School drone clubs, college labs and small film crews want to fly a camera quickly through rooms and close to people. They order from a catalogue, fit their own battery and repair the craft themselves. They need a small racing quadcopter flown by live video, with each propeller running in a duct. It should shrug off walls and hard landings, and one person should be able to maintain it with hand tools. It flies indoors and in dry weather. The motors must stop when the pilot disarms or the signal is lost.

The maker assembles small electronic and plastic goods. Its workshop cannot cut carbon laminate, and its printers run no rubbery filament.

| Need | Target or limit |
|---|---|
| Yearly volume | 3,000 |
| Propellers | stock 2.5-inch (63.5 mm), three blades |
| Mass without battery | 127 g |
| Payload (battery and action camera) | 100 g |
| Take-off mass with payload | under 250 g, the legal class limit |
| Full thrust | at least 2.5 times take-off weight |
| Supply | 4-cell pack, 14.8 V, XT30 plug, held by a 12 mm strap |
| Power in steady flight | 75 W |
| Flight time on a 450 mAh pack | at least 3 minutes |
| Width over everything | at most 195 mm, for storage trays |
| Hard landing, also on one corner | 300 m/s² (30 N from the payload), nothing left bent |
| Touching a flat wall, from any side | something soft touches first |
| Pilot's camera | stock, 14 mm wide, M2 thread in each side; tilts from level to at least 25° up |
| Live video in the open | 200 m |

## Design

**What 250 g allows**

With 100 g of payload, the craft itself must stay under 150 g, and 127 g is wanted. My tally of the pieces comes to about 140 g, so I design for a take-off mass of 240 g, which weighs 2.35 N.

- Hover needs 2.35 / 4 = 0.59 N per rotor.
- A hard landing at 300 m/s² gives 0.240 × 300 = 72 N. That is 18 N per leg when level and 72 N on one leg at worst.
- The payload alone presses with 30 N on whatever carries it.

**Packing four rings round one circuit board**

The ring bore is the 63.5 mm propeller plus a tip gap, so the outer wall has a radius of 34.2 to 34.4 mm. Flight controller and speed controllers share one board, 33 mm square. The board and the rings compete for the middle of the craft.

| Choice | Option | Result |
|---|---|---|
| Rotor spacing | 69 × 69 mm, rings almost touching | Rings leave 14.5 mm from the centre; even a turned board needs 16.5 mm. Loses |
| | 87 mm across, 69 mm fore and aft | Board fits, with an 18 mm channel for wires. Chosen |
| Board | square to the craft | Its corners cut about 0.5 mm into the duct walls. Loses |
| | turned 45° | Its sides clear the walls by 4.3 mm, and a tongue for plugs, run aft between the ducts, by 1.6 mm. Chosen |
| Ducts | one moulding with four rings | About 162 × 144 mm of mould, and one crack scraps all four. Loses |
| | two pairs | About 75 × 144 mm, symmetric fore and aft, so one mould serves both sides. Chosen |
| Battery | under the craft | Legs must be taller than the pack. Loses |
| | on top, on a spine | Legs stay at 10.5 mm. Chosen |
| Soft edge | 20 mm foam | 87 + 68.6 + 40 = 195.6 mm wide. Loses |
| | 9 mm foam | 173.6 mm wide. Chosen |

The diagonal between motors comes out at 111 mm.

**Two thin plates with the ducts between them**

A 2 mm base plate carries motors, board and legs. A 2 mm spine, 19 mm above it, carries the battery. The ducts are screwed to both and tie them together, helped by four hexagon standoffs at nose and tail.

Carbon would suit both plates, but the workshop cannot cut it. I take aluminium 7075-T6, which yields at about 480 MPa.

*Spine.* Put all 30 N in the middle, between ear screws 34.7 mm apart: 30 × 34.7 / 4 = 260 N·mm. If the 3.5 mm crossbar alone carries this, its section modulus is 3.5 × 2² / 6 = 2.33 mm³ and the stress is 111 MPa.

*Base plate.* Each motor pad hangs on four struts, three of them only 2.2 mm wide, to block little air. In a one-corner landing each opposed pair takes about 36 N. With ends free to turn, the outer corner lug carries 18.6 N, 31.5 mm from the pad's edge. That is 585 N·mm on 1.47 mm³, or 400 MPa. 6061-T6, at about 275 MPa, would stay bent; 7075 holds with a margin of only 1.2.

I estimate that the pads rock at 690 Hz or more, against 31,000 / 60 = 517 Hz at full thrust. This needs testing.

**Rotor and tip gap**

The propeller sits straight on a bought 1106 outrunner, 3800 rpm per volt, with two ball bearings. I estimate 2 N of thrust in the duct at 31,000 rpm and peak torque.

| Axis | Needs | Has |
|---|---|---|
| Rotor, hover | 17.5 × 0.59 / 2 = 5.2 mN·m at about 17,000 rpm | 10 mN·m lasting |
| Rotor, full thrust | 17.5 mN·m | 17.5 mN·m peak |
| Camera tilt, hard landing | 3.2 g × 300 m/s² × 3 mm = 3 mN·m | two 12 N wave washers: 2 × 12 × 0.2 × 1.8 mm = 8.6 mN·m of friction |

The throat radius is 32.75 mm, a gap of 1.0 mm at the blade tips. Above each waist lug the mould needs a flat in the bore, and there the gap falls to 0.8 mm. A peg under each outer corner lug centres the ring on its motor.

**Meeting floor and walls**

A soft moulded skid under each motor takes the landing. Two of the motor's screws hold it; the other two clamp the motor on bare metal, so soft plastic never sets the motor's grip.

A foam strip wraps the outside of each duct pair. It stands 5.6 mm beyond the lip and 2 mm beyond the corner lugs. At the nose it reaches 5.7 mm further forward than the camera at full tilt.

At the tail this strip alone would stop 2.5 mm short of the light board's screw and 6.5 mm short of the aerial tubes' caps. So a second layer, 25 mm of the same tape, sits on it behind each rear duct, outside the light board's ends. It reaches 9 − 6.5 = 2.5 mm beyond the caps.

**Camera, aerials and wires**

Two printed cheeks slide over the nose standoffs and grip the camera. Ribs stop it at 0° and 30°. A printed mount on the tail standoffs holds the 200 mW video transmitter, its dipole, two receiver aerial tubes and the light board. The aerials stand up behind the metal plates. The dipole is upright: leaning aft by 37.5°, its tip would stand 15 − 9 = 6 mm behind even the doubled foam. Upright, it also lets the soft vinyl caps touch first when the craft leans back.

- Battery leads (18 AWG) drop through a rubber collar in the spine and are tied to the base plate. Steady flight draws 75 / 14.8 = 5.1 A, and four motors at their peak draw 28 A. The plug bears 15 A lasting and 30 A peak.
- Motor wires run along the inner struts and through a notch in each duct wall.
- Camera wires hang in a loose bow, so that the camera can tilt.
- The board sits on silicone grommets, which keep motor vibration from its gyro.

**Making 3,000 a year**

| Piece | Material | Process | What that asks of the shape |
|---|---|---|---|
| Base plate, spine | aluminium 7075-T6 | routed from 2 mm sheet, anodised | inside corners to suit 2 mm and 1.5 mm cutters |
| Duct pair | PC | injection moulded | 0.6° draft outside, two slides under the lips |
| Skid | TPU | injection moulded | tapered, cored leg |
| Bumper, tail foam | EVA foam tape | cut to length, wrapped | one constant section |
| Battery pad | EPDM | die-cut | flat |
| Cheeks, tail mount | PETG | filament printed | upright; supports only in the tail mount |
| Aerial tube | PA6 | sawn from tube | glued, as a press fit would split the print |
| Main and light boards | FR4 | etched, reflowed | – |

6,000 duct pairs and 12,000 skids pay for moulds. The small mounts stay printed. Motors, propellers, camera, radio units, standoffs, plugs and screws are bought.

**Assembly and repair**

1. Hold motors and posts on the plate with a nest, turn nest and plate over together and drive the screws. Seats 1 mm deep keep the hexagon posts from turning.
2. Fit skids, receiver and main board. Solder the wires while no duct is in the way.
3. Add the tail mount, lower the ducts onto their pegs, then fit the camera.
4. Screw down the spine, then screw the ducts from below.
5. Add pad, battery plug, aerial tubes, bumpers and tail foam, and the propellers last.

A propeller changes with two screws. A duct pair needs its two propellers off and the spine lifted first, as the waist lugs reach in under the blade tips. The spine stays on the battery leads unless the plug is unsoldered.

**Check against the brief**

| Target | Verdict |
|---|---|
| 3,000 a year | not shown yet; moulds suit the ducts and skids, but router hours for 6,000 plates and printer hours for 3,000 tail mounts and 6,000 cheeks must be worked out |
| 2.5-inch propellers | met, smallest tip gap 0.8 mm |
| 127 g without battery | missed: about 140 g by tally, before the fuse, as aluminium plates add some 12 g over carbon. Question to the buyer: is this mass acceptable, or should both plates be bought ready cut in carbon, at a higher price and with the struts worked out afresh? Carbon gives 140 − 12 = 128 g, still slightly over, and the fuse comes on top. |
| 100 g payload, under 250 g | to be weighed with the fuse in; 240 g by tally without it |
| Thrust 2.5 times weight | to be tested; estimate 8 / 2.35 = 3.4 |
| 4-cell pack, XT30, 12 mm strap | met, 16.8 V when full, on motors rated for 16.8 V and a battery rail that bears 30 V; slots 12.5 mm long |
| 75 W in steady flight | to be tested; hover takes 37 W at the shafts and about 5 W for electronics |
| 3 minutes | to be tested; 80% of 6.7 Wh at 75 W lasts 4.3 minutes |
| Width 195 mm | met, 173.6 mm |
| Hard landing | to be tested; spine at 111 MPa, but struts at 400 MPa on one corner |
| Soft edge first | met at nose, sides and tail; at the tail the second layer of foam stands 2.5 mm beyond the aerial tubes' caps |
| Camera fit and tilt | met, 14 mm between the cheeks, M2 screws 6 − 2.5 − 0.5 = 3 mm deep in each side, 0 to 30° |
| Video at 200 m | to be tested with the dipole upright |
| Stop on disarm or lost signal | to be tested |
| Upkeep by one person with hand tools | to be tried on a motor and a duct pair; one 1.3 mm hex key fits every screw, but a new motor also needs a soldering iron |

Two trade-offs and one open hazard remain. A crash harder than the brief's bends a strut. There is no fuse or power switch, so pulling the plug is the only hard cut-off. A shorted lead could set the pack alight, so the plus lead must get a fuse at the plug; its rating has to be tested, as it must carry the 28 A peak in flight and still blow on a short. The motors are unsealed, which suits dry use only.

The model below still lacks the fuse, which must add less than the 250 − 240 = 10 g left. It can't be released until the fuse is in; the choice of plates waits for the buyer's answer.

design.py (build123d, millimetres) builds the pieces and their assembly, and ends with product, the parts list, where each made piece names the folder of its shop programs. Its other words: bodies: what moves as one, the first standing still; joins: how the copies of a body hold; joints: a tree, each at 0 in the pose drawn; holds_by: the pair that keeps a setting, or hand, or load; flexible: thin and springy; stops: copies that meet at the end of a range; cables: drawn only; order: each copy with the way it comes from, and how far; show: about six seconds of the product at work; in_place: wound, tied or threaded where it sits; carries: the load of its use; yearly: how many are made in a year; spec: the ratings, loads, sizes and flows of such a product; drives: what moves each axis; tools: tool points with their payload; balances: it walks, flies, swims or balances. Part 1 of 2:

FILE: design.py
"""Ducted 2.5-inch FPV quadcopter, 111 mm wheelbase. The nose points to -y, the craft's left is +x."""
from math import atan2, cos, degrees, pi, radians, sin, sqrt, tan

from build123d import *


# Layout
MOTOR_X, MOTOR_Y = 43.5, 34.5
SKID_H, PLATE_T, DUCT_H = 10.5, 2, 19
DECK_Z = SKID_H + PLATE_T
SPINE_Z = DECK_Z + DUCT_H
TOP_Z = SPINE_Z + PLATE_T
POST_X, POST_Y = 12.5, -67.5  # camera posts
TAIL_X, TAIL_Y = 8, 55.5  # tail posts
LEAD_Y = 49.5  # battery lead through the spine

# M2 screws, ISO 7380 form
SCREW_D, SCREW_PITCH, HEAD_D, HEAD_H, KEY_AF = 2, 0.4, 3.5, 1.3, 1.3
CLEAR_D, FORM_D = 2.2, 1.7  # clearance hole, and pilot of a thread-forming screw
WASHER_D, WASHER_H = 5, 0.5  # wave washer as fitted

# Duct pair
THROAT_R, THROAT_Z, EXIT_R, WALL_R = 32.75, 15, 33.1, 34.2
FLARE_R, LIP_R, BEAD_R = 4, 37.7, 0.7
DRAFT = 0.6
WAIST_R, WEB_T, WEB_H, BRIDGE_X = 50, 1.3, 18.5, 7
BOSS_D, BOSS_R, EAR_BOSS_H = 5, 37, 5.5
EAR_PILOT, PIN_DRAFT = 4.7, 0.025
LUG_D, LUG_H, LUG_EDGE, WAIST_LUG_R, CORNER_LUG_R, LUG_PILOT = 5.6, 6, 0.7, 32, 38.5, 4.7
PEG_R, PEG_D, PEG_L, PEG_LEAD, PEG_BOSS_D = 35, 2, 1.6, 0.4, 5  # a peg under each corner lug centres the ring on its motor
SHOULDER_Z = LUG_H - LUG_EDGE
BAND_R, SHUT_OFF = (32.4, 32.55), 3  # a flat in the bore over the waist lug
NOTCH_W, NOTCH_H = 4.5, 7
WAIST_AT, EAR_AT, END_AT, CORNER_AT = 45, 135, 225, 315  # round the front left rotor

# Bumper: a straight strip, wrapped round the duct pair with its adhesive face inward
FOAM_IN_R, FOAM_T, FOAM_H, FOAM_END_AT = WALL_R + 0.1, 9, 10, 232
TAIL_FOAM_ARC = 30  # a second layer behind each rear ring, outside the light board's ends

# Base plate
PAD_D, STRUT_W, ARM_W, SHAFT_CLEAR_D = 14, 2.2, 3.5, 4.5
HULL_R, KEEL_W, FORK_Y, FORK_W = 20, 4.5, 42, 4.2  # middle of the plate
SHELF_W, SHELF_Y, HULL_WINDOW, HULL_WINDOW_R = 11, (26, 51), 18, 4  # the shelf carries receiver and battery leads; USB is reached through the window
NOSE_BAR_X, NOSE_BAR_Y, NOSE_BAR_W = 4, -57, 3
PLATE_FILLET, ROOT_FILLET = 1.1, 1.5

# Hexagon posts, M2, and the seats in the base plate that place them and keep them from turning
POST_AF, POST_THREAD, POST_BORE = 3.5, 6, 4.3
POST_SEAT, POST_SEAT_R, POST_SEAT_DEPTH, POST_BOSS_D = (3.6, 4.2), 1.05, 1, 6.8
POST_Z, STANDOFF_L, BOARD_POST_L = DECK_Z - POST_SEAT_DEPTH, DUCT_H + POST_SEAT_DEPTH, 10

# Spine and battery pad
LOBE_R, TAIL_LOBE_R, NECK_HOLE_Y, LEAD_HOLE_D, WINDOW_R = 2.8, 2.6, -29.7, 6.5, 0.8
STRAP_X, STRAP_SLOT = 12.7, (2.6, 12.5)
LADDER_W, LADDER_L, LADDER_Y = 6, 12, (24, 38)
NOSE_WINDOW = [(8.6, -59.9), (12, -65.4), (15.6, -59.9)]
NECK_WINDOW = [(0, -22), (3.6, -12.6), (-3.6, -12.6)]
PAD_T = 2
PAD_OUTLINE = [(4.3, -13.2, 1), (6.8, -1, 2), (0, 10.8, 4)]
PAD_WINDOWS = [[(-3, -10.3), (3, -10.3), (5.5, -2), (-5.5, -2)], [(-4.7, 1.5), (4.7, 1.5), (1, 10.7), (-1, 10.7)]]
COLLAR_D, COLLAR_BORE, COLLAR_LIP = 9.5, 5, 1.5

# Motor 1106: four M2 on a 9 mm circle below, two M2 5 mm apart on top
MOTOR_PCD, PROP_SCREWS, SHAFT_D = 9, 5, 1.5
MOTOR_H, BELL_D, BELL_Z, BELL_RIM_Z, YOKE_T = 13.5, 14.6, 2.4, 12.2, 0.65
FOOT_D, FOOT_T, TUBE_D, TUBE_H = 13.5, 2, 5, 10.6
STATOR_D, STACK, STACK_Z, TEETH, TOOTH_W, END_TURN = 11, 6, 3.4, 9, 0.9, 0.9
MAGNETS, MAGNET_H, AIR_GAP = 12, 6.5, 0.15
BEARING_D, BEARING_W, BEARING_Z = 4, 2, (0.6, 8.6)  # 681X-ZZ, 1.5 x 4 x 2
CLIP_T, GROOVE_D, STUD_H = 0.3, 1.1, 4.5
SLEEVE_L, SLEEVE_W, SLEEVE_H = 13, 4, 2

# Propeller 2540, 2.5 inches across and 4 of pitch: rows are radius, the leading edge's y and z, chord and thickness
PROP_D, PROP_PITCH, ROOT_ANGLE = 63.5, 101.6, 40  # toward the hub the blade grows no steeper than ROOT_ANGLE
HUB_D, HUB_H, HUB_EDGE = 9, 5, 0.3
BLADE = [(2.5, 2.3, 3.9, 5.2, 2.4), (4.5, 3.2, 4.4, 6.8, 1.6), (7, 4.1, 4.8, 8.6, 1.2), (11.5, 4.7, 5.3, 10.5, 1.1), (16, 4.4, 5.5, 10.2, 1), (22, 3.7, 5.3, 8.9, 0.9),
         (27, 2.9, 4.8, 7.3, 0.75), (30, 2, 4.2, 6.2, 0.65), (32, -0.5, 2.6, 3.8, 0.5)]
CAMBER, TRAILING_EDGE = 0.05, 0.25
AEROFOIL = [(0.03, 0.45), (0.12, 0.83), (0.3, 1), (0.6, 0.76)]  # share of the chord, and of the thickness there

# Skid: soft, to take the landing; two of the motor's screws hold it, and it is notched round the heads of the other two
SKID_T, SKID_ROOT_D, SKID_TIP_D = 2, 5.2, 3
SKID_CORE = (0.7, 1.1, 5.5)  # cored from above: radius at the floor, at the mouth, and depth
SPIGOT_D, SPIGOT_H, SPIGOT_LEAD, SKID_NOTCH = SHAFT_CLEAR_D + 0.1, 1.2, 0.3, HEAD_D + 0.2

# Camera, 14 mm nano size, and its cheeks
CAMERA_W, CAMERA_Y, CAMERA_BACK, CAMERA_TILT, CAMERA_TILT_MOST = 14, -61.7, 2, 25, 30
SENSOR_W, SOCKET_UP, SOCKET_BACK, CAMERA_THREAD = 11, 3, 5, 3.6
CAMERA_Z = DECK_Z + DUCT_H / 2
LENS_D, LENS_FROM, LENS_TO, BARREL_D, GLASS_D, PUPIL_D = 12.2, 4.7, 8.7, 9, 10.4, 1.7
LOCK_RING, LOCK_RIBS, LOCK_RIB_D = (11.4, 1.5), 24, 0.6
CHEEK_D, CHEEK_T, CHEEK_BACK = 7.4, 2.5, 5.5
STOP_W, STOP_L = 1.2, 5

# Main board, 25.5 x 25.5 M2 pattern, turned 45 degrees
BOARD_W, BOARD_T, BOARD_R, BOARD_HOLES, BOARD_HOLE_D, BOARD_TURN = 33, 1.6, 3.5, 25.5, 3, 45
GROMMET_D, GROMMET_LIP = 4.6, 1.2
BOARD_Z = POST_Z + BOARD_POST_L + GROMMET_LIP
PAD_ROW, PHASE_PITCH, WIRE_PITCH, SIDE_PADS = 15.2, 5.3, 1.27, 8.9
BATTERY_PADS, BATTERY_HOLE_D = [(14.6, 9.2), (9.2, 14.6)], 1.7  # plus, minus
CAMERA_EDGE = 3

# The main board's tongue, between the rear ducts, in the craft's x and y: sockets above, the capacitor below
TONGUE_W, TONGUE_Y, TONGUE_R = 15.2, 37, 1
CAPACITOR_D, CAPACITOR_L, CAPACITOR_Y, LEG_D, LEG_PITCH, LEG_Y, LEG_HOLE_D = 6.3, 12, 25, 0.5, 2.5, 22.8, 0.7
RECEIVER_PADS = [(-6.2, 26.4 - 1.8 * k) for k in range(3)]
SOCKETS, SOCKET_Y = {"transmitter": (3.5, 4), "light": (-4, 3)}, 36.3  # x and ways; the mouths face aft
SH_PITCH, SH_SOCKET, SH_PLUG, SH_NOSE = 1, (2, 4.25, 2.9), (1, 2, 2.8), (0.8, 3, 1.8)  # JST SH: width beyond the ways, length, height
SH_KEY, SH_GRIP = 0.2, 0.04

# Tail mount, from the middle between its posts
BRIDGE_H, BRIDGE_Y, POST_SLEEVE_D = 5, (-1, 2), 6.7
TRAY_W, TRAY_Z, TRAY_WALL, TRAY_PLAY, ARM_T = 18, -14.8, 1.5, 0.3, 5
STRUT_Z, STRUT_H, SEAT_T, SEAT_UP, LEDGE_H = -2.5, 3.5, 2, 2.3, 2.5
AERIAL_ROOT, AERIAL_SPREAD, AERIAL_RISE = (4.7, 3.4, -3.5), 46, 38.5
SOCKET_D, SOCKET_L, AERIAL_D, AERIAL_BORE, AERIAL_L = 5.6, 6, 3, 1.6, 43
SOCKET_BORE, SOCKET_LEAD = 3.2, 0.5
CAP_L, CAP_MOUTH_D, CAP_D, CAP_END, CAP_BORE = 17.5, 3.8, 4.6, 1.8, 2.8
DIPOLE_ROOT, DIPOLE_LEAN, GUIDE_D, GUIDE_L, GUIDE_BORE = (0, 12.5, -8.2), 0, 4, 4, 1.5
COAX_D, COAX_L, QUARTER_WAVE, DIPOLE_D, WHIP_D = 1.2, 13, 13, 4.2, 2.6
LIGHT_W, LIGHT_H, LIGHT_T, LIGHT_Y, LIGHT_Z, LIGHT_HOLE = 56, 10, 1, 22.5, -7.5, 3.5
LIGHT_PADS_X, LIGHT_PAD_PITCH = 26, 2.54
LEDS_X = (18.5, 8.5, -8.5, -18.5)

VTX_W, VTX_T, VTX_CAN, VTX_SOCKET = 14.5, 0.8, (10, 9, 1.2), (-4.5, 3)
RECEIVER, RECEIVER_Y, RECEIVER_SOCKET = (11, 16, 3), 45, (3, 6)
XT30, XT30_PINS, XT30_AT, XT30_LEAN = (10.2, 5.2, 11), 5, (0.4, 55, 64), (-12, 6, 0)
XT30_GRIP, XT30_RIB, XT30_LABEL = (0.4, 2.4), (0.7, 0.7), (5.6, 0.5, 2)  # waist at the foot, the rib round it, and the sunk field in each face
LEAD_D, CUP_L, SHRINK_D, SHRINK_L = 2.3, 2.5, 3, 7  # 18 AWG silicone wire

# Cable ties, and the wires under them
TIE_W, TIE_T, TIE_HEAD = 2.5, 1, (5, 4.7, 3.6)
LEAD_TIE_Y, LEAD_X = 29, 4.3
CAMERA_TIE_Y, CAMERA_WIRE_D, CAMERA_WIRE_PITCH = -32, 0.8, 0.9

ON_FLOOR = (Align.CENTER, Align.CENTER, Align.MIN)
HANGING = (Align.CENTER, Align.CENTER, Align.MAX)
CORNERS = [(1, -1), (-1, -1), (1, 1), (-1, 1)]  # front left, front right, rear left, rear right


def polar(r, angle, x=0, y=0):
    return x + r * cos(radians(angle)), y + r * sin(radians(angle))


def by_rotor(r, angle):
    """A point at r and angle from the front left rotor's axis."""
    return polar(r, angle, MOTOR_X, -MOTOR_Y)


def fourfold(point):
    return [(sx * abs(point[0]), sy * abs(point[1])) for sx, sy in CORNERS]


EAR, END = by_rotor(BOSS_R, EAR_AT), by_rotor(BOSS_R, END_AT)
WAIST_LUG, CORNER_LUG = by_rotor(WAIST_LUG_R, WAIST_AT), by_rotor(CORNER_LUG_R, CORNER_AT)
WAIST_X = sqrt((WALL_R + WAIST_R) ** 2 - MOTOR_Y ** 2)  # centre of the waist's arc, from the rotors' line
WAIST_ANGLE = degrees(atan2(MOTOR_Y, WAIST_X))  # where the waist leaves the front ring
POSTS = [(POST_X, POST_Y), (-POST_X, POST_Y)]
TAIL_POSTS = [(TAIL_X, TAIL_Y), (-TAIL_X, TAIL_Y)]
BOARD_POSTS = [polar(BOARD_HOLES / sqrt(2), a) for a in range(0, 360, 90)]
MOTOR_HOLES = [polar(MOTOR_PCD / 2, a, *m) for m in fourfold((MOTOR_X, MOTOR_Y)) for a in range(0, 360, 90)]
PEGS = fourfold(by_rotor(PEG_R, CORNER_AT))
ALL_POSTS = BOARD_POSTS + POSTS + TAIL_POSTS
LUG_SCREWS = fourfold(END) + fourfold(WAIST_LUG) + fourfold(CORNER_LUG)


def belt(half):
    """A face that is symmetric about Y, drawn like a belt round circles (x, y, r), anticlockwise; a negative r is a hollow."""
    circles = half + [(-x, y, r) for k, (x, y, r) in reversed(list(enumerate(half))) if x or 0 < k < len(half) - 1]
    runs = []
    for (x0, y0, r0), (x1, y1, r1) in zip(circles, circles[1:] + circles[:1]):
        way = atan2(y1 - y0, x1 - x0) - atan2(r1 - r0, sqrt((x1 - x0) ** 2 + (y1 - y0) ** 2 - (r1 - r0) ** 2))
        out = Vector(sin(way), -cos(way))
        runs.append((Vector(x0, y0) + out * r0, Vector(x1, y1) + out * r1))
    edges = []
    for (a, b), (c, _) in zip(runs, runs[1:] + runs[:1]):
        edges += [Edge.make_line(a, b), Edge.make_tangent_arc(b, b - a, c)]
    return Face(Wire(edges))


def rounded(points, radius):
    """A polygon with round corners."""
    face = Face(Wire.make_polygon(points))
    face = face if face.normal_at().Z > 0 else -face
    return face.fillet_2d(radius, face.vertices())


def sharp_corners(sketch):
    """The vertices at which an outline has a kink."""
    ends, found = [(e.position_at(t), e.tangent_at(t)) for e in sketch.edges() for t in (0, 1)], []
    for v in sketch.vertices():
        ways = [way for point, way in ends if (point - Vector(v)).length < 1e-5]
        if abs(ways[0].dot(ways[1])) < 0.9999:
            found.append(v)
    return found


def bar(a, b, width):
    """A straight strip from a to b."""
    side = Vector(a[1] - b[1], b[0] - a[0]).normalized() * width / 2
    return Face(Wire.make_polygon([Vector(*a) - side, Vector(*b) - side, Vector(*b) + side, Vector(*a) + side]))


# ---------------------------------------------------------------- frame

def make_base_plate():
    motor = (MOTOR_X, -MOTOR_Y)
    with BuildPart() as plate:
        with BuildSketch():
            RegularPolygon(HULL_R, 4)
            Rectangle(KEEL_W, 2 * FORK_Y)
            with Locations((0, SHELF_Y[0])):
                RectangleRounded(SHELF_W, SHELF_Y[1] - SHELF_Y[0], ROOT_FILLET, align=(Align.CENTER, Align.MIN))
            for sx, sy in CORNERS:
                place = lambda p: (sx * p[0], -sy * p[1])
                for end in (WAIST_LUG, CORNER_LUG, END):
                    add(bar(place(motor), place(end), STRUT_W))
                add(bar(place(motor), place((MOTOR_X - MOTOR_Y + HULL_WINDOW_R, -HULL_WINDOW_R)), ARM_W))
                add(bar(place((0, -FORK_Y)), place(END), FORK_W))
            for sx in (1, -1):  # the horns that carry the camera posts
                add(bar((sx * END[0], END[1]), (sx * POST_X, POST_Y), FORK_W))
                add(rounded([(sx * x, y) for x, y in ((POST_X - 1, POST_Y - 1), END, (POST_X, NOSE_BAR_Y), (NOSE_BAR_X, NOSE_BAR_Y))], 0.5))
            with Locations((0, NOSE_BAR_Y)):
                Rectangle(2 * POST_X, NOSE_BAR_W)
            with Locations(fourfold(motor)):
                Circle(PAD_D / 2)
            with Locations(LUG_SCREWS):
                Circle(LUG_D / 2)
            with Locations(PEGS):
                Circle(PEG_BOSS_D / 2)
            with Locations(ALL_POSTS):
                Circle(POST_BOSS_D / 2)
            offset(amount=ROOT_FILLET)  # out and back again, which leaves a fillet in every inside corner
            offset(amount=-ROOT_FILLET)
            RectangleRounded(HULL_WINDOW, HULL_WINDOW, HULL_WINDOW_R, rotation=BOARD_TURN, mode=Mode.SUBTRACT)
        extrude(amount=PLATE_T)
        with BuildSketch(Plane.XY.offset(PLATE_T)), Locations(ALL_POSTS):
            RectangleRounded(*POST_SEAT, POST_SEAT_R)
        extrude(amount=-POST_SEAT_DEPTH, mode=Mode.SUBTRACT)
        with Locations(Plane.XY.offset(PLATE_T)):
            with Locations(MOTOR_HOLES + LUG_SCREWS + PEGS + ALL_POSTS):
                Hole(CLEAR_D / 2)
            with Locations(fourfold(motor)):
                Hole(SHAFT_CLEAR_D / 2)
    return plate.part


def make_spine():
    half = [(0, -58.6, -1.1), (3.4, -59.3, 1), (5, -61.7, -1.2), (POST_X, POST_Y, 3), (*END, LOBE_R),  # nose fork
            (6.3, -55.9, -2), (3.8, -53, -2), (3.8, -33.6, -2), (0, NECK_HOLE_Y, 3), (4.7, -25, -3),  # neck
            (8.3, -10.1, -1.2), (*EAR, LOBE_R), (19, -3, -2.5), (19, 3, -2.5), (EAR[0], -EAR[1], LOBE_R), (10.3, 8.6, -2),  # ears
            (6.3, 16, -2), (3, 21, 2), (14, 44, -9),  # ladder
            (END[0], -END[1], LOBE_R), (TAIL_X, TAIL_Y, TAIL_LOBE_R), (2, 56.8, -2.5)]  # tail fork
    with BuildPart() as spine:
        with BuildSketch():
            add(belt(half))
            for sx in (1, -1):
                add(rounded([(sx * x, y) for x, y in NOSE_WINDOW], WINDOW_R), mode=Mode.SUBTRACT)
            for window in (NECK_WINDOW, *PAD_WINDOWS):
                add(rounded(window, WINDOW_R), mode=Mode.SUBTRACT)
            with Locations((STRAP_X, 0), (-STRAP_X, 0)):
                RectangleRounded(*STRAP_SLOT, WINDOW_R, mode=Mode.SUBTRACT)
            with Locations([(0, y) for y in LADDER_Y]):
                RectangleRounded(LADDER_W, LADDER_L, PLATE_FILLET, mode=Mode.SUBTRACT)
        extrude(amount=PLATE_T)
        with Locations(Plane.XY.offset(PLATE_T)):
            with Locations(fourfold(EAR) + fourfold(END) + POSTS + TAIL_POSTS + [(0, NECK_HOLE_Y)]):
                Hole(CLEAR_D / 2)
            with Locations((0, LEAD_Y)):
                Hole(LEAD_HOLE_D / 2)
    return spine.part


def make_battery_pad():
    with BuildPart() as pad:
        with BuildSketch():
            add(belt(PAD_OUTLINE))
            for window in PAD_WINDOWS:
                add(rounded(window, WINDOW_R), mode=Mode.SUBTRACT)
        extrude(amount=PAD_T)
    return pad.part


def ring_plane(side, angle):
    """On the axis of the front (-1) or rear (1) ring of a duct pair, x pointing along angle as the front ring has it."""
    return Plane((0, side * MOTOR_Y, 0), (*polar(1, -side * angle), 0), (0, 0, 1))


def upright(side):
    return Plane((0, side * MOTOR_Y, 0), (0, side, 0), (side, 0, 0))


def tongue(reach, width, back):
    """A lug's outline: round about x = reach, and running straight to x = back."""
    r, way = width / 2, 1 if reach > back else -1
    a, b = (reach, -r * way, 0), (reach, r * way, 0)
    return Face(Wire([Edge.make_three_point_arc(a, (reach + r * way, 0, 0), b), *Wire.make_polygon([b, (back, r * way, 0), (back, -r * way, 0), a], close=False).edges()]))


def lug(reach):
    """It stands out from the wall to x = reach; one that stands in the air stream has a round upper edge."""
    with BuildPart() as part:
        with BuildSketch(Plane.XY.offset(LUG_H)):
            add(tongue(reach, LUG_D, EXIT_R + 0.5))
        extrude(amount=LUG_H, dir=(0, 0, -1), taper=1)
        if reach < EXIT_R:
            fillet(part.faces().sort_by(Axis.Z)[-1].edges().filter_by(Axis.Y, reverse=True), LUG_EDGE)
    return part.part


def band_width(z):
    return LUG_D + 2 * (z - SHOULDER_Z) * tan(radians(SHUT_OFF))


def make_duct_pair():
    """Two rings in one moulding; it is symmetric fore and aft, so it serves on both sides. +x is outboard."""
    slope, rings = tan(radians(DRAFT)), [(0, MOTOR_Y), (0, -MOTOR_Y)]
    touch = WAIST_X * WALL_R / (WALL_R + WAIST_R), MOTOR_Y * WAIST_R / (WALL_R + WAIST_R)
    with BuildPart() as duct:
        with BuildSketch(Plane.XY.offset(WEB_H)):  # walls and waist
            with BuildLine():
                grow = WEB_H * slope
                r = WALL_R + grow
                tip = WAIST_X * r / (WALL_R + WAIST_R), MOTOR_Y * (1 - r / (WALL_R + WAIST_R))
                heel = -BRIDGE_X, MOTOR_Y - sqrt(r * r - BRIDGE_X ** 2)
                ThreePointArc(tip, (0, MOTOR_Y + r), heel)
                Line(heel, (heel[0], -heel[1]))
                ThreePointArc((heel[0], -heel[1]), (0, -MOTOR_Y - r), (tip[0], -tip[1]))
                ThreePointArc((tip[0], -tip[1]), (WAIST_X - WAIST_R + grow, 0), tip)
            make_face()
        extrude(amount=WEB_H, dir=(0, 0, -1), taper=DRAFT)
        with BuildSketch() as pocket:  # open triangle behind the web
            Polygon((BRIDGE_X, -touch[1]), (touch[0], -touch[1]), touch, (BRIDGE_X, touch[1]), align=None)
            with Locations(rings):
                Circle(WALL_R, mode=Mode.SUBTRACT)
            with Locations((WAIST_X, 0)):
                Circle(WAIST_R + WEB_T, mode=Mode.SUBTRACT)
            fillet(pocket.vertices().filter_by(lambda v: v.X > BRIDGE_X + 1), 0.8)
        extrude(amount=WEB_H, taper=DRAFT, mode=Mode.SUBTRACT)
        for side in (-1, 1):
            with BuildSketch(upright(side)):  # inlet lip
                with BuildLine():
                    top, under = (LIP_R - BEAD_R, DUCT_H), (LIP_R - BEAD_R, DUCT_H - 2 * BEAD_R)
                    root = (WALL_R - 0.1, THROAT_Z - 0.5)
                    Polyline(root, (THROAT_R - 1, root[1]), (THROAT_R - 1, DUCT_H), top)
                    ThreePointArc(top, (LIP_R, DUCT_H - BEAD_R), under)
                    RadiusArc(under, root, -FLARE_R)
                make_face()
            revolve(axis=Axis((0, side * MOTOR_Y, 0), (0, 0, 1)))
            for angle, height in ((EAR_AT, EAR_BOSS_H), (END_AT, DUCT_H)):  # bosses under the spine
                with BuildSketch(ring_plane(side, angle).offset(DUCT_H)):
                    add(tongue(BOSS_R, BOSS_D, THROAT_R))
                extrude(amount=height, dir=(0, 0, -1), taper=DRAFT)
        for side in (-1, 1):
            with BuildSketch(upright(side)):  # air passage: flare, throat and diffuser
                with BuildLine():
                    mouth = (THROAT_R + FLARE_R, THROAT_Z + FLARE_R)
                    Polyline(mouth, (mouth[0], DUCT_H + 1), (0, DUCT_H + 1), (0, 0), (EXIT_R, 0), (THROAT_R, THROAT_Z))
                    RadiusArc((THROAT_R, THROAT_Z), mouth, FLARE_R)
                make_face()
            revolve(axis=Axis((0, side * MOTOR_Y, 0), (0, 0, 1)), mode=Mode.SUBTRACT)
        for side in (-1, 1):
            for angle in (EAR_AT, END_AT):  # the bosses' seats stand in the flare
                with Locations(ring_plane(side, angle).offset(DUCT_H)), Locations((BOSS_R, 0)):
                    Cylinder(BOSS_D / 2 - 0.2, 1.2, align=HANGING)
            for angle, reach in ((WAIST_AT, WAIST_LUG_R), (CORNER_AT, CORNER_LUG_R)):  # lugs on the struts' ends
                with Locations(ring_plane(side, angle)):
                    add(lug(reach))
                with Locations(ring_plane(side, angle)), Locations((reach, 0)):
                    Cone(FORM_D / 2 + PIN_DRAFT, FORM_D / 2 - PIN_DRAFT, LUG_PILOT, align=ON_FLOOR, mode=Mode.SUBTRACT)
            with Locations(ring_plane(side, CORNER_AT)), Locations((PEG_R, 0)):
                Cone(PEG_D / 2 - PIN_DRAFT, PEG_D / 2, PEG_L - PEG_LEAD, align=HANGING)
                with Locations((0, 0, -PEG_L)):
                    Cone(PEG_D / 2 - PEG_LEAD, PEG_D / 2 - PIN_DRAFT, PEG_LEAD, align=ON_FLOOR)
            for z, r in zip((SHOULDER_Z, THROAT_Z), BAND_R):  # the cavity reaches the waist lug along this flat
                with BuildSketch(ring_plane(side, WAIST_AT).offset(z)), Locations((r, 0)):
                    Rectangle(EXIT_R + 0.5 - r, band_width(z), align=(Align.MIN, Align.CENTER))
            loft()
            with BuildSketch(ring_plane(side, EAR_AT)):  # way of the motor wires
                with Locations((WALL_R, 0)):
                    Rectangle(6, NOTCH_W)
            extrude(amount=NOTCH_H, taper=1, mode=Mode.SUBTRACT)
            with Locations(ring_plane(side, EAR_AT).offset(DUCT_H)), Locations((BOSS_R, 0)):
                Cone(FORM_D / 2 - PIN_DRAFT, FORM_D / 2 + PIN_DRAFT, EAR_PILOT, align=HANGING, mode=Mode.SUBTRACT)
            with Locations(ring_plane(side, END_AT).offset(DUCT_H / 2)), Locations((BOSS_R, 0)):  # takes a screw in each end
                Cone(FORM_D / 2 - 3 * PIN_DRAFT, FORM_D / 2 + PIN_DRAFT, DUCT_H / 2, align=ON_FLOOR, mode=Mode.SUBTRACT)
                Cone(FORM_D / 2 + PIN_DRAFT, FORM_D / 2 - 3 * PIN_DRAFT, DUCT_H / 2, align=HANGING, mode=Mode.SUBTRACT)
    return duct.part


def make_bumper():
    """In the duct pair's coordinates, from z = 0."""
    with BuildPart() as bumper:
        with BuildSketch():
            with BuildLine():
                ends = []
                for r in (FOAM_IN_R, FOAM_IN_R + FOAM_T):
                    x, y = polar(r, WAIST_ANGLE, 0, -MOTOR_Y)
                    ends.append(polar(r, FOAM_END_AT, 0, -MOTOR_Y))
                    ThreePointArc((x, y), (WAIST_X - WAIST_R + r - WALL_R, 0), (x, -y))
                    for side in (-1, 1):
                        ThreePointArc((x, side * y), (0, -side * (MOTOR_Y + r)), (ends[-1][0], side * ends[-1][1]))
                for side in (-1, 1):
                    Line(*[(x, side * y) for x, y in ends])
            make_face()
        extrude(amount=FOAM_H)
    return bumper.part


def make_tail_foam():
    """A short length of the bumper's strip, stuck on the bumper; about a rear ring's axis, from z = 0."""
    with BuildPart() as foam:
        with BuildSketch():
            with BuildLine():
                inner, outer = ([polar(FOAM_IN_R + k * FOAM_T, 90 + s * TAIL_FOAM_ARC / 2) for s in (-1, 0, 1)] for k in (1, 2))
                ThreePointArc(*inner)
                Line(inner[2], outer[2])
                ThreePointArc(*outer[::-1])
                Line(outer[0], inner[0])
            make_face()
        extrude(amount=FOAM_H)
    return foam.part


def make_skid():
    """The flange's upper face is z = 0."""
    with BuildPart() as skid:
        with BuildSketch(Plane.XZ) as section:
            Polygon((0, SPIGOT_H), (0, -SKID_H), (SKID_TIP_D / 2, -SKID_H), (SKID_ROOT_D / 2, -SKID_T), (PAD_D / 2 - 0.1, -SKID_T), (PAD_D / 2, 0),
                    (SPIGOT_D / 2, 0), (SPIGOT_D / 2, SPIGOT_H - SPIGOT_LEAD), (SPIGOT_D / 2 - SPIGOT_LEAD, SPIGOT_H), align=None)
            fillet(section.vertices().group_by(Axis.Y)[0].sort_by(Axis.X)[-1], 0.9)
            fillet(section.vertices().group_by(Axis.X)[-2], 0.4)
        revolve(axis=Axis.Z)
        with GridLocations(MOTOR_PCD, 0, 2, 1):
            Hole(CLEAR_D / 2)
        with BuildSketch(), GridLocations(0, 2 * MOTOR_PCD, 1, 2):
            SlotCenterToCenter(MOTOR_PCD, SKID_NOTCH, rotation=90)
        extrude(amount=-SKID_T, mode=Mode.SUBTRACT)
        with Locations((0, 0, SPIGOT_H)):
            Cone(*SKID_CORE, align=HANGING, mode=Mode.SUBTRACT)
    return skid.part


def make_post(length):
    """Tapped M2 from both ends; its flats face along x."""
    with BuildPart() as post:
        with BuildSketch():
            RegularPolygon(POST_AF / 2, 6, major_radius=False, rotation=90)
        extrude(amount=length)
        with BuildSketch(Plane.XZ) as section:  # the corners are turned off at both ends
            Rectangle(POST_BORE / 2, length, align=(Align.MIN, Align.MIN))
            chamfer(section.vertices().group_by(Axis.X)[-1], (POST_BORE - POST_AF) / 2 - 0.05)
        revolve(axis=Axis.Z, mode=Mode.INTERSECT)
        with Locations(Plane.XY.offset(length), -Plane.XY):
            Cylinder(SCREW_D / 2, POST_THREAD, align=HANGING, mode=Mode.SUBTRACT)
    return post.part


def make_camera_cheek_left():
    """About its standoff; z = 0 is the height of the camera's pivot."""
    inner, pivot = CAMERA_W / 2 - POST_X, CAMERA_Y - POST_Y
    outer, back = inner + CHEEK_T, pivot + CHEEK_BACK
    with BuildPart() as cheek:
        with BuildSketch():
            Circle(CHEEK_D / 2)
            add(rounded([(inner, back), (inner, 1.5), (-2, -2), (1.5, 2), (outer, pivot - WASHER_D / 2 - 0.5), (outer, back)], 0.6))
        extrude(amount=DUCT_H / 2, both=True)
        with BuildSketch(Plane.YZ.offset(inner - STOP_W)):  # the camera's back meets this rib at both ends of its tilt
            kink = (pivot + CAMERA_BACK, -CAMERA_BACK * tan(radians(CAMERA_TILT_MOST / 2)))
            top = polar(STOP_L, 90 - CAMERA_TILT_MOST, *kink)
            Polygon(kink, (kink[0], -DUCT_H / 2), (back, -DUCT_H / 2), (back, top[1]), top, align=None)
        extrude(amount=STOP_W + 1)
        Hole(POST_BORE / 2)
        with Locations(Plane.YZ.offset(outer)), Locations((pivot, 0)):
            Cylinder(CLEAR_D / 2, CHEEK_T, align=HANGING, mode=Mode.SUBTRACT)
    return cheek.part


def make_camera_cheek_right():
    return mirror(make_camera_cheek_left(), Plane.YZ)


def aerial_plane(side):
    """At the floor of an aerial tube's socket, z along the tube."""
    x, y, z = AERIAL_ROOT
    run = cos(radians(AERIAL_RISE))
    return Plane((side * x, y, z), z_dir=(side * run * sin(radians(AERIAL_SPREAD)), run * cos(radians(AERIAL_SPREAD)), sin(radians(AERIAL_RISE))))


DIPOLE = Plane(DIPOLE_ROOT, (1, 0, 0), (0, sin(radians(DIPOLE_LEAN)), cos(radians(DIPOLE_LEAN))))
LIGHT = Plane((0, LIGHT_Y, LIGHT_Z), (-1, 0, 0), (0, 1, 0))
TRAY_Y = POST_SLEEVE_D / 2 + TRAY_PLAY + VTX_W / 2


def make_tail_mount():
    """It slides down over the tail posts; the video transmitter goes in through either side."""
    front = POST_SLEEVE_D / 2
    back, floor = 2 * TRAY_Y - front, TRAY_Z - TRAY_WALL
    ledge, seat, wall = LIGHT_Z - LIGHT_HOLE - 0.1, LIGHT_Z + SEAT_UP, LIGHT_Y - SEAT_T
    with BuildPart() as socket:  # what an aerial tube's socket leaves open
        Cylinder(SOCKET_BORE / 2, SOCKET_L, align=ON_FLOOR)
        Cylinder(AERIAL_BORE / 2, SOCKET_L / 2 + 0.5, align=HANGING)
        with Locations((0, 0, SOCKET_L)):
            Cone(SOCKET_BORE / 2, (SOCKET_BORE + SOCKET_LEAD) / 2, SOCKET_LEAD, align=HANGING)
    with BuildPart() as mount:
        with BuildSketch(Plane.YZ):  # floor, side frames, and the light board's seat and ledge
            Polygon((0, floor), (back + 1, floor), (LIGHT_Y + LIGHT_T, ledge - LEDGE_H), (LIGHT_Y + LIGHT_T, ledge), (LIGHT_Y, ledge), (LIGHT_Y, seat), (wall, seat), (0, STRUT_Z), align=None)
            Polygon((front, TRAY_Z), (back, TRAY_Z), (back, seat - STRUT_H), (front, STRUT_Z - STRUT_H - 0.5), align=None, mode=Mode.SUBTRACT)
        extrude(amount=TRAY_W / 2, both=True)
        with BuildSketch(Plane.YZ):
            Polygon((0, TRAY_Z), (back, TRAY_Z), (wall, ledge), (wall, 0), (0, 0), align=None)
        extrude(amount=TRAY_W / 2 - TRAY_WALL, both=True, mode=Mode.SUBTRACT)
        with BuildSketch(Plane.YZ):  # arm that carries the dipole's guide and takes the light board's screw
            Polygon((wall, ledge), (wall, seat), (DIPOLE_ROOT[1] + 1, seat), (DIPOLE_ROOT[1] + 1, DIPOLE_ROOT[2] - 0.5), (wall - 5, ledge + 1), align=None)
        extrude(amount=ARM_T / 2, both=True)
        with Locations((0, BRIDGE_Y[0])):  # bridge under the spine
            Box(2 * TAIL_X, BRIDGE_Y[1] - BRIDGE_Y[0], BRIDGE_H, align=(Align.CENTER, Align.MIN, Align.MAX))
        with GridLocations(2 * TAIL_X, 0, 2, 1):
            Cylinder(POST_SLEEVE_D / 2, DUCT_H, align=HANGING)
        with Locations(DIPOLE):  # the dipole's coax is laid in from the front
            Cylinder(GUIDE_D / 2, GUIDE_L, align=ON_FLOOR)
        with BuildSketch(DIPOLE), Locations((0, -GUIDE_D / 2)):
            SlotCenterToCenter(GUIDE_D, GUIDE_BORE, rotation=90)
        extrude(amount=GUIDE_L + 1, both=True, mode=Mode.SUBTRACT)
        for side in (-1, 1):
            with Locations(aerial_plane(side).offset(-1)):
                Cylinder(SOCKET_D / 2, SOCKET_L + 1, align=ON_FLOOR)
        with BuildSketch():  # room for the spine's fork
            for side in (-1, 1):
                add(bar((side * TAIL_X, 0), (side * END[0], -END[1] - TAIL_Y), 2 * (LOBE_R + TRAY_PLAY)))
            with GridLocations(2 * TAIL_X, 0, 2, 1):
                Circle(LOBE_R + TRAY_PLAY)
        extrude(amount=SOCKET_D, mode=Mode.SUBTRACT)
        with Locations(aerial_plane(-1), aerial_plane(1)):
            add(socket.part, mode=Mode.SUBTRACT)
        with GridLocations(2 * TAIL_X, 0, 2, 1):
            Hole(POST_BORE / 2)
        with Locations(LIGHT):
            Cylinder(FORM_D / 2, 5.6, align=HANGING, mode=Mode.SUBTRACT)
    return mount.part


def make_aerial_tube():
    with BuildPart() as tube:
        with BuildSketch():
            Circle(AERIAL_D / 2)
            Circle(AERIAL_BORE / 2, mode=Mode.SUBTRACT)
        extrude(amount=AERIAL_L)
    return tube.part


def make_aerial_cap():
    """The tube's end lies at z = 0."""
    mouth, dome = CAP_END - CAP_L, CAP_END - CAP_D / 2
    with BuildPart() as cap:
        with BuildSketch(Plane.XZ):
            with BuildLine():
                Polyline((0, CAP_END), (0, 0), (CAP_BORE / 2, 0), (CAP_BORE / 2, mouth), (CAP_MOUTH_D / 2, mouth))
                Spline((CAP_MOUTH_D / 2, mouth), (CAP_D / 2, dome), tangents=[(0, 1), (0, 1)])
                RadiusArc((CAP_D / 2, dome), (0, CAP_END), -CAP_D / 2)
            make_face()
        revolve(axis=Axis.Z)
    return cap.part


def make_grommet(outside=GROMMET_D, hole=BOARD_HOLE_D, bore=SCREW_D + 0.1, panel=BOARD_T, lip=GROMMET_LIP, edge=0.3):
    """The panel's underside is z = 0."""
    with BuildPart() as grommet:
        with BuildSketch(Plane.XZ) as section:
            with Locations((bore / 2, -lip)):
                Rectangle((outside - bore) / 2, panel + 2 * lip, align=(Align.MIN, Align.MIN))
            fillet(section.vertices().group_by(Axis.X)[-1], edge)
            with Locations((hole / 2, 0)):
                Rectangle(outside, panel, align=(Align.MIN, Align.MIN), mode=Mode.SUBTRACT)
        revolve(axis=Axis.Z)
    return grommet.part


def make_lead_collar():
    return make_grommet(COLLAR_D, LEAD_HOLE_D, COLLAR_BORE, PLATE_T, COLLAR_LIP, 1)


def make_screw(length):
    with BuildPart() as screw:
        with BuildSketch(Plane.XZ):
            with BuildLine():
                brim, crown = (HEAD_D / 2, 0.3), (KEY_AF * 0.65, HEAD_H)
                Polyline(crown, (0, HEAD_H), (0, -length), (SCREW_D / 2 - 0.25, -length), (SCREW_D / 2, 0.25 - length), (SCREW_D / 2, 0), (HEAD_D / 2, 0), brim)
                RadiusArc(brim, crown, -HEAD_D / 2)
            make_face()
        revolve(axis=Axis.Z)
        with BuildSketch(Plane.XY.offset(HEAD_H)):
            RegularPolygon(KEY_AF / 2, 6, major_radius=False)
        extrude(amount=-0.9, mode=Mode.SUBTRACT)
    return screw.part


# ---------------------------------------------------------------- motor and propeller

def make_motor_base():
    """The mounting face is z = 0; the leads leave at 45 degrees."""
    with BuildPart() as base:
        with BuildSketch():
            Circle(FOOT_D / 2)
            with PolarLocations(FOOT_D / 2, 3, 135, 270):
                Circle(2.4, mode=Mode.SUBTRACT)
        extrude(amount=FOOT_T)
        Cylinder(TUBE_D / 2, TUBE_H, align=ON_FLOOR)
        Cylinder(TUBE_D / 2 + 0.4, STACK_Z, align=ON_FLOOR)
        Hole(BEARING_D / 2 - 0.5)
        Cylinder(BEARING_D / 2, BEARING_Z[0] + BEARING_W, align=ON_FLOOR, mode=Mode.SUBTRACT)
        with Locations((0, 0, BEARING_Z[1])):
            Cylinder(BEARING_D / 2, BEARING_W, align=ON_FLOOR, mode=Mode.SUBTRACT)
        with PolarLocations(MOTOR_PCD / 2, 4):
            Hole(SCREW_D / 2)
    return base.part


def make_motor_stator():
    with BuildPart() as stator:
        with BuildSketch(Plane.XY.offset(STACK_Z)):
            Circle(STATOR_D / 2)
            Circle(STATOR_D / 2 - 0.5, mode=Mode.SUBTRACT)
            with PolarLocations(STATOR_D / 2, TEETH, 180 / TEETH):
                Rectangle(2, 0.8, mode=Mode.SUBTRACT)
            with PolarLocations(STATOR_D / 2 - 0.3, TEETH):
                Rectangle(3, TOOTH_W, align=(Align.MAX, Align.CENTER))
            Circle(TUBE_D / 2 + 0.6)
            Circle(TUBE_D / 2, mode=Mode.SUBTRACT)
        extrude(amount=STACK)
    return stator.part


def make_motor_winding():
    """A coil round each tooth; the wire crosses from coil to coil underneath."""
    root, tip = TUBE_D / 2 + 0.7, STATOR_D / 2 - 0.8
    with BuildPart() as coil:
        for r in (root, tip):
            with BuildSketch(Plane.YZ.offset(r)), Locations((0, STACK_Z + STACK / 2)):
                RectangleRounded(2 * r * tan(radians(180 / TEETH)) - 0.3, STACK + 2 * END_TURN, END_TURN)
        loft()
        with Locations((0, 0, STACK_Z)):
            Box(STATOR_D, TOOTH_W, STACK, align=ON_FLOOR, mode=Mode.SUBTRACT)
    with BuildPart() as winding:
        with BuildSketch(Plane.XY.offset(STACK_Z - 0.3)):
            Circle(root + 0.9)
            Circle(root + 0.4, mode=Mode.SUBTRACT)
        extrude(amount=-0.4)
        with PolarLocations(0, TEETH):
            add(coil.part)
    return winding.part


def ring(outside, bore, low, high):
    with BuildPart() as part:
        with BuildSketch(Plane.XY.offset(low)):
            Circle(outside / 2)
            Circle(bore / 2, mode=Mode.SUBTRACT)
        extrude(amount=high - low)
    return part.part


def make_bearing_outer_ring():
    return ring(BEARING_D, 2.4, 0, BEARING_W)


def make_bearing_inner_ring():
    return ring(2.3, SHAFT_D, 0, BEARING_W)


def make_motor_yoke():
    return ring(BELL_D, BELL_D - 2 * YOKE_T, BELL_Z, BELL_RIM_Z - 0.4)


def make_motor_magnet():
    with BuildPart() as magnet:
        with BuildSketch(Plane.XZ), Locations((STATOR_D / 2 + AIR_GAP, STACK_Z + STACK / 2)):
            Rectangle((BELL_D - STATOR_D) / 2 - YOKE_T - AIR_GAP, MAGNET_H, align=(Align.MIN, Align.CENTER))
        revolve(axis=Axis.Z, revolution_arc=0.85 * 360 / MAGNETS)
    return magnet.part


def make_motor_bell_top():
    r, seat, rim = BELL_D / 2, HUB_D / 2, BELL_RIM_Z - 0.4
    with BuildPart() as top:
        with BuildSketch(Plane.XZ):
            Polygon((SHAFT_D / 2, TUBE_H), (1.1, TUBE_H), (1.1, MOTOR_H - 2), (r - 1.3, MOTOR_H - 2), (r - 1.3, rim - 0.9), (r - YOKE_T, rim - 0.9), (r - YOKE_T, rim),
                    (r, rim), (r, BELL_RIM_Z), (seat, MOTOR_H), (SHAFT_D / 2, MOTOR_H), align=None)
        revolve(axis=Axis.Z)
        with BuildSketch(Plane.XY.offset(MOTOR_H)):  # cooling windows between four spokes
            Circle(r - 0.9)
            Circle(seat - 0.2, mode=Mode.SUBTRACT)
            Rectangle(BELL_D, 2, mode=Mode.SUBTRACT)
            Rectangle(2, BELL_D, mode=Mode.SUBTRACT)
        extrude(amount=-2, mode=Mode.SUBTRACT)
        with GridLocations(PROP_SCREWS, 0, 2, 1):
            Hole(SCREW_D / 2)
    return top.part


def make_motor_shaft():
    with BuildPart() as shaft:
        with Locations((0, 0, -0.3)):
            Cylinder(SHAFT_D / 2, MOTOR_H + STUD_H + 0.3, align=ON_FLOOR)
        chamfer(shaft.edges().filter_by(GeomType.CIRCLE), 0.2)
        with BuildSketch(Plane.XY.offset(BEARING_Z[0])):
            Circle(SHAFT_D)
            Circle(GROOVE_D / 2, mode=Mode.SUBTRACT)
        extrude(amount=-CLIP_T, mode=Mode.SUBTRACT)
    return shaft.part


def make_motor_clip():
    with BuildPart() as clip:
        with BuildSketch(Plane.XY.offset(BEARING_Z[0])):
            Circle(1.15)
            Circle(GROOVE_D / 2, mode=Mode.SUBTRACT)
            Rectangle(2, 0.8, align=(Align.MIN, Align.CENTER), mode=Mode.SUBTRACT)
        extrude(amount=-CLIP_T)
    return clip.part


def make_motor_lead_sleeve():
    """Shrunk over the three leads, along x from the base's rim."""
    with BuildPart() as sleeve:
        with BuildSketch(Plane.YZ.offset(FOOT_D / 2)), Locations((0, SLEEVE_H / 2)):
            RectangleRounded(SLEEVE_W, SLEEVE_H, 0.9)
            SlotOverall(SLEEVE_W - 0.6, 1.3, mode=Mode.SUBTRACT)
        extrude(amount=SLEEVE_L)
    return sleeve.part


def blade_section(row, hand):
    """A cambered aerofoil, set at the angle of the pitch."""
    r, y, z, chord, thick = row
    angle = min(radians(ROOT_ANGLE), atan2(PROP_PITCH, 2 * pi * r))
    aft, up = Vector(0, -hand * cos(angle), -sin(angle)), Vector(0, -hand * sin(angle), cos(angle))
    nose, shape = Vector(r, hand * y, z), AEROFOIL + [(1, TRAILING_EDGE / thick)]
    back, face = ([nose + aft * s * chord + up * (4 * CAMBER * chord * s * (1 - s) + side * t * thick / 2) for s, t in shape] for side in (1, -1))
    skin = Edge.make_spline(back[::-1] + [nose] + face, parameters=[sqrt(s) * side for side, run in ((-1, shape[::-1]), (1, [(0, 0)] + shape)) for s, _ in run])
    return Face(Wire([skin, Edge.make_line(face[-1], back[-1])]))


def make_propeller(hand):
    """hand 1 lifts when it turns anticlockwise, seen from above; the hub's seat is z = 0."""
    with BuildPart() as blade:
        loft([blade_section(row, hand) for row in BLADE])
        Cylinder(PROP_D / 2, 4 * HUB_H, mode=Mode.INTERSECT)
    with BuildPart() as propeller:
        Cylinder(HUB_D / 2, HUB_H, align=ON_FLOOR)
        fillet(propeller.edges().sort_by(Axis.Z)[-1], HUB_EDGE)
        with PolarLocations(0, 3):
            add(blade.part)
        Hole(SHAFT_D / 2)
        with GridLocations(PROP_SCREWS, 0, 2, 1):
            Hole(CLEAR_D / 2)
    return propeller.part


# ---------------------------------------------------------------- electronics

def on_board(x, y):
    """A point of the craft's plan, in the main board's coordinates."""
    return polar(y, 90 - BOARD_TURN, *polar(x, -BOARD_TURN))


CAPACITOR_PADS = [on_board(side * LEG_PITCH / 2, LEG_Y) for side in (1, -1)]  # plus, minus


def make_main_board():
    with BuildPart() as board:
        with BuildSketch() as outline:
            RectangleRounded(BOARD_W, BOARD_W, BOARD_R)
            Rectangle(TONGUE_W, TONGUE_Y, rotation=-BOARD_TURN, align=(Align.CENTER, Align.MIN))
            fillet(sharp_corners(outline), TONGUE_R)
            with GridLocations(BOARD_HOLES, BOARD_HOLES, 2, 2):
                Circle(BOARD_HOLE_D / 2, mode=Mode.SUBTRACT)
            for pads, d in ((BATTERY_PADS, BATTERY_HOLE_D), (CAPACITOR_PADS, LEG_HOLE_D)):
                with Locations(pads):
                    Circle(d / 2, mode=Mode.SUBTRACT)
        extrude(amount=BOARD_T)
    return board.part


def on_edge(edge, across, along):
    """A point of the main board; edge 0 lies across +x, and the others follow anticlockwise."""
    return polar(along, 90 * edge + 90, *polar(across, 90 * edge))


def phase_pads(edge):
    return [on_edge(edge, PAD_ROW, k * PHASE_PITCH) for k in (-1, 0, 1)]


def camera_pads():
    return [on_edge(CAMERA_EDGE, PAD_ROW, k * WIRE_PITCH - SIDE_PADS) for k in (-1, 0, 1)]


def light_pads(end):
    return [(end * LIGHT_PADS_X, LIGHT_H / 2 - LIGHT_HOLE + k * LIGHT_PAD_PITCH) for k in (-1, 0, 1)]


def make_light_board():
    """Its screw hole is the origin."""
    with BuildPart() as board:
        with BuildSketch():
            with Locations((0, LIGHT_H / 2 - LIGHT_HOLE)):
                RectangleRounded(LIGHT_W, LIGHT_H, 0.5)
            Circle(CLEAR_D / 2, mode=Mode.SUBTRACT)
        extrude(amount=LIGHT_T)
    return board.part


def make_camera_case():
    """The pivot is the x axis; it looks along z."""
    with BuildPart() as case:
        with BuildSketch(Plane.XY.offset(-CAMERA_BACK)):
            RectangleRounded(CAMERA_W, CAMERA_W, 0.8)
        extrude(amount=1.3)
        with BuildSketch(Plane.XY.offset(-CAMERA_BACK)):
            Rectangle(CAMERA_W, 5)
            RectangleRounded(BARREL_D + 1.5, BARREL_D + 1.5, 2.5)
        extrude(amount=2 * CAMERA_BACK)
        with Locations((0, 0, -CAMERA_BACK)):  # sensor board and wire socket
            Box(SENSOR_W, SENSOR_W, 1, align=HANGING)
            with Locations((0, SOCKET_UP)):
                Box(6, 3, SOCKET_BACK - CAMERA_BACK, align=HANGING)
        for side in (-1, 1):
            with Locations(Plane((side * CAMERA_W / 2, 0, 0), z_dir=(side, 0, 0))):
                Cylinder(SCREW_D / 2, CAMERA_THREAD, align=HANGING, mode=Mode.SUBTRACT)
    return case.part


def make_camera_lens():
    with BuildPart() as lens:
        with BuildSketch(Plane.XZ):
            Polygon((0, CAMERA_BACK), (BARREL_D / 2, CAMERA_BACK), (BARREL_D / 2, LENS_FROM - 1), (LENS_D / 2, LENS_FROM), (LENS_D / 2, LENS_TO - 0.3), (LENS_D / 2 - 0.3, LENS_TO),
                    (GLASS_D / 2, LENS_TO), (GLASS_D / 2, LENS_TO - 1), (GLASS_D / 2 - 0.8, LENS_TO - 1), (PUPIL_D, LENS_TO - 2), (PUPIL_D, LENS_TO - 1.2),
                    (PUPIL_D / 2, LENS_TO - 1.2), (PUPIL_D / 2, LENS_TO - 2.5), (0, LENS_TO - 2.5), align=None)
        revolve(axis=Axis.Z)
        with BuildSketch(Plane.XY.offset(CAMERA_BACK)):  # ribbed lock ring
            Circle(LOCK_RING[0] / 2)
            with PolarLocations(LOCK_RING[0] / 2, LOCK_RIBS):
                Circle(LOCK_RIB_D / 2, mode=Mode.SUBTRACT)
        extrude(amount=LOCK_RING[1])
    return lens.part


def make_camera_glass():
    with BuildPart() as glass:
        with BuildSketch(Plane.XZ):
            with BuildLine():
                Polyline((0, LENS_TO + 0.7), (0, LENS_TO - 1), (GLASS_D / 2, LENS_TO - 1), (GLASS_D / 2, LENS_TO - 0.3))
                TangentArc((0, LENS_TO + 0.7), (GLASS_D / 2, LENS_TO - 0.3), tangent=(1, 0))
            make_face()
        revolve(axis=Axis.Z)
    return glass.part


def make_video_transmitter():
    with BuildPart() as unit:
        Box(VTX_W, VTX_W, VTX_T, align=ON_FLOOR)
        with Locations((0, 2, VTX_T)):
            Box(*VTX_CAN, align=ON_FLOOR)
        with Locations((0, VTX_SOCKET[0], VTX_T)):  # U.FL socket
            Cylinder(1, VTX_SOCKET[1] - VTX_T, align=ON_FLOOR)
    return unit.part

def make_receiver():
    w, length, h = RECEIVER
    with BuildPart() as unit:
        with BuildSketch():
            RectangleRounded(w, length, 1)
        extrude(amount=h / 2)
        with Locations((0, 0, h / 2)):
            Box(5, 5, 1, align=ON_FLOOR)
            with Locations((0, RECEIVER_SOCKET[1])), GridLocations(2 * RECEIVER_SOCKET[0], 0, 2, 1):  # U.FL sockets
                Cylinder(1, h / 2, align=ON_FLOOR)
    return unit.part


def make_capacitor():
    """It lies along y under z = 0, its legs bent up through the board."""
    axis, reach, bend = -CAPACITOR_D / 2, LEG_Y - CAPACITOR_Y, 2 * LEG_D
    with BuildPart() as can:
        with Locations(Location((0, 0, axis), (-90, 0, 0))):
            Cylinder(CAPACITOR_D / 2, CAPACITOR_L, align=ON_FLOOR)
        fillet(can.edges().filter_by(GeomType.CIRCLE), 0.4)
        with Locations(Location((0, 1.6, axis), (-90, 0, 0))):
            Torus(CAPACITOR_D / 2 + 0.2, 0.5, mode=Mode.SUBTRACT)
        for x in (LEG_PITCH / 2, -LEG_PITCH / 2):
            with BuildLine() as leg:
                FilletPolyline((x, 0, axis), (x, reach, axis), (x, reach, BOARD_T + 0.5), radius=bend)
            with BuildSketch(Plane((x, 0, axis), z_dir=(0, -1, 0))):
                Circle(LEG_D / 2)
            sweep(path=leg.line)
    return can.part


def sh_width(unit, size):
    return SOCKETS[unit][1] * SH_PITCH + size[0]


def sh_nose(unit, grow):
    """The part of a plug that enters its socket; a rib high on each side keys it."""
    w, h = sh_width(unit, SH_NOSE) + grow, SH_NOSE[2] + grow
    with BuildPart() as nose:
        with BuildSketch(Plane.XZ), Locations((0, SH_SOCKET[2] / 2)):
            Rectangle(w, h)
            with Locations((0, SH_NOSE[2] / 4)):
                Rectangle(w + 2 * SH_KEY, 2 * SH_KEY + grow)
        extrude(amount=SH_NOSE[1])
    return nose.part


def make_socket(unit):
    """JST SH, side entry; its mouth is y = 0, and the board z = 0."""
    with BuildPart() as socket:
        Box(sh_width(unit, SH_SOCKET), *SH_SOCKET[1:], align=(Align.CENTER, Align.MAX, Align.MIN))
        add(sh_nose(unit, 0), mode=Mode.SUBTRACT)
    return socket.part


def make_plug(unit):
    """JST SH crimp housing, as it sits in its socket."""
    with BuildPart() as plug:
        with Locations((0, 0, SH_SOCKET[2] / 2)):
            Box(sh_width(unit, SH_PLUG), *SH_PLUG[1:], align=(Align.CENTER, Align.MIN, Align.CENTER))
        add(sh_nose(unit, SH_GRIP))
    return plug.part


def make_dipole():
    sleeve = COAX_L + QUARTER_WAVE
    with BuildPart() as dipole:
        with BuildSketch(Plane.XZ):
            Polygon((0, 0), (COAX_D / 2, 0), (COAX_D / 2, COAX_L - 2), (WHIP_D / 2, COAX_L - 1.5), (WHIP_D / 2, COAX_L - 0.5), (DIPOLE_D / 2, COAX_L + 0.5), (DIPOLE_D / 2, sleeve - 1.5),
                    (WHIP_D / 2, sleeve + 0.5), (WHIP_D / 2, sleeve + QUARTER_WAVE), (0, sleeve + QUARTER_WAVE), align=None)
        revolve(axis=Axis.Z)
    return dipole.part


def make_battery_plug():
    """XT30U-M; its solder cups hang under z = 0."""
    w, t, h = XT30
    shroud = [(-w / 2, -t / 2), (w / 2 - 1.5, -t / 2), (w / 2, -1), (w / 2, 1), (w / 2 - 1.5, t / 2), (-w / 2, t / 2)]
    with BuildPart() as plug:
        with BuildSketch() as section:
            add(rounded(shroud, 0.8))
        extrude(amount=h)
        with Locations([(side * w / 2, 0, XT30_RIB[0]) for side in (-1, 1)]):  # finger grips
            Box(2 * XT30_GRIP[0], t, XT30_GRIP[1], align=ON_FLOOR, mode=Mode.SUBTRACT)
        with BuildSketch(Plane.XY.offset(XT30_RIB[0] + XT30_RIB[1])):  # and a rib in each
            add(section.sketch)
        extrude(amount=XT30_RIB[0])
        with BuildSketch(Plane.XY.offset(h)):
            add(section.sketch)
            offset(amount=-0.6)
        extrude(amount=-6.5, mode=Mode.SUBTRACT)
        with Locations((-0.4, t / 2, 2), (-0.4, -t / 2, 2)):
            Box(*XT30_LABEL, mode=Mode.SUBTRACT)
        with GridLocations(XT30_PINS, 0, 2, 1):
            Cylinder(1, h - 1, align=ON_FLOOR)
            Cylinder(LEAD_D / 2, CUP_L, align=HANGING)
    return plug.part


def make_plug_sleeve():
    return ring(SHRINK_D, LEAD_D, -SHRINK_L, 0)


def make_wave_washer():
    return ring(WASHER_D, CLEAR_D, 0, WASHER_H)


def make_tie(strip, load):
    """Drawn tight round a strip of the base plate and the circles (x, z, r) that lie on it, its tail cut off; the plate's underside is z = 0."""
    edge = 0.1
    inside = [(strip / 2 - edge, edge, edge), (strip / 2 - edge, PLATE_T - edge, edge), *load]
    with BuildPart() as tie:
        with BuildSketch(Plane.XZ):
            add(belt([(x, z, r + TIE_T) for x, z, r in inside]))
            add(belt(inside), mode=Mode.SUBTRACT)
        extrude(amount=TIE_W / 2, both=True)
        with BuildSketch(Plane.XY.offset(-edge)):  # its head lies under the plate
            RectangleRounded(*TIE_HEAD[:2], 0.6)
        extrude(amount=-TIE_HEAD[2])
    return tie.part


def make_lead_tie():
    return make_tie(SHELF_W, [(LEAD_X, PLATE_T + LEAD_D / 2, LEAD_D / 2)])


def make_camera_wire_tie():
    return make_tie(KEEL_W, [(CAMERA_WIRE_PITCH, PLATE_T + CAMERA_WIRE_D / 2, CAMERA_WIRE_D / 2)])


# ---------------------------------------------------------------- places
ROTORS = ["front left", "front right", "rear left", "rear right"]
HANDS = [-1, 1, 1, -1]
BLADE_ANGLES = [310, 246, 249, 269]
LEAD_ANGLES = [degrees(atan2(-sy, -sx)) for sx, sy in CORNERS]
STATORS = [Location((sx * MOTOR_X, sy * MOTOR_Y, DECK_Z), (0, 0, a - 45)) for (sx, sy), a in zip(CORNERS, LEAD_ANGLES)]
BELLS = [Location((sx * MOTOR_X, sy * MOTOR_Y, DECK_Z), (0, 0, a)) for (sx, sy), a in zip(CORNERS, BLADE_ANGLES)]
SIDES = [Location((MOTOR_X, 0, DECK_Z)), Location((-MOTOR_X, 0, DECK_Z), (0, 0, 180))]
CAMERA = Location((0, CAMERA_Y, CAMERA_Z), (90 - CAMERA_TILT, 0, 0))
PIVOTS = [Location((s * (CAMERA_W / 2 + CHEEK_T), CAMERA_Y, CAMERA_Z), (0, s * 90, 0)) for s in (1, -1)]
BOARD = Location((0, 0, BOARD_Z), (0, 0, BOARD_TURN))
SOCKET = {unit: Pos(x, SOCKET_Y, BOARD_Z + BOARD_T) for unit, (x, _) in SOCKETS.items()}
TAIL = Location((0, TAIL_Y, SPINE_Z))
PLUG = Location(XT30_AT, XT30_LEAN)
FROM_BELOW = Rot(180, 0, 0)

if __name__ == "__main__":
    duct, bumper, tail_foam, skid, shrink = make_duct_pair(), make_bumper(), make_tail_foam(), make_skid(), make_plug_sleeve()
    standoff, post, grommet, tube, cap = make_post(STANDOFF_L), make_post(BOARD_POST_L), make_grommet(), make_aerial_tube(), make_aerial_cap()
    base, stator, winding, sleeve = make_motor_base(), make_motor_stator(), make_motor_winding(), make_motor_lead_sleeve()
    outer, inner, yoke, magnet = make_bearing_outer_ring(), make_bearing_inner_ring(), make_motor_yoke(), make_motor_magnet()
    top, shaft, clip = make_motor_bell_top(), make_motor_shaft(), make_motor_clip()
    cw, ccw = make_propeller(-1), make_propeller(1)
    screw4, screw6, screw7, forming, washer = make_screw(4), make_screw(6), make_screw(7), make_screw(6), make_wave_washer()
    assembly = Compound(children=[
        Pos(0, 0, SKID_H) * make_base_plate(),  # Base plate-1
        Pos(0, 0, SPINE_Z) * make_spine(),  # Spine-1
        Pos(0, 0, TOP_Z) * make_battery_pad(),  # Battery pad-1
        *[side * duct for side in SIDES],  # Duct pair
        *[side * Pos(0, 0, LUG_H) * bumper for side in SIDES],  # Bumper
        *[Pos(s * MOTOR_X, MOTOR_Y, DECK_Z + LUG_H) * tail_foam for s in (1, -1)],  # Tail foam
        *[place * Pos(0, 0, -PLATE_T) * skid for place in STATORS],  # Skid
        *[place * base for place in STATORS],  # Motor base
        *[place * stator for place in STATORS],  # Motor stator
        *[place * winding for place in STATORS],  # Motor winding
        *[place * Rot(0, 0, 45) * sleeve for place in STATORS],  # Motor lead sleeve
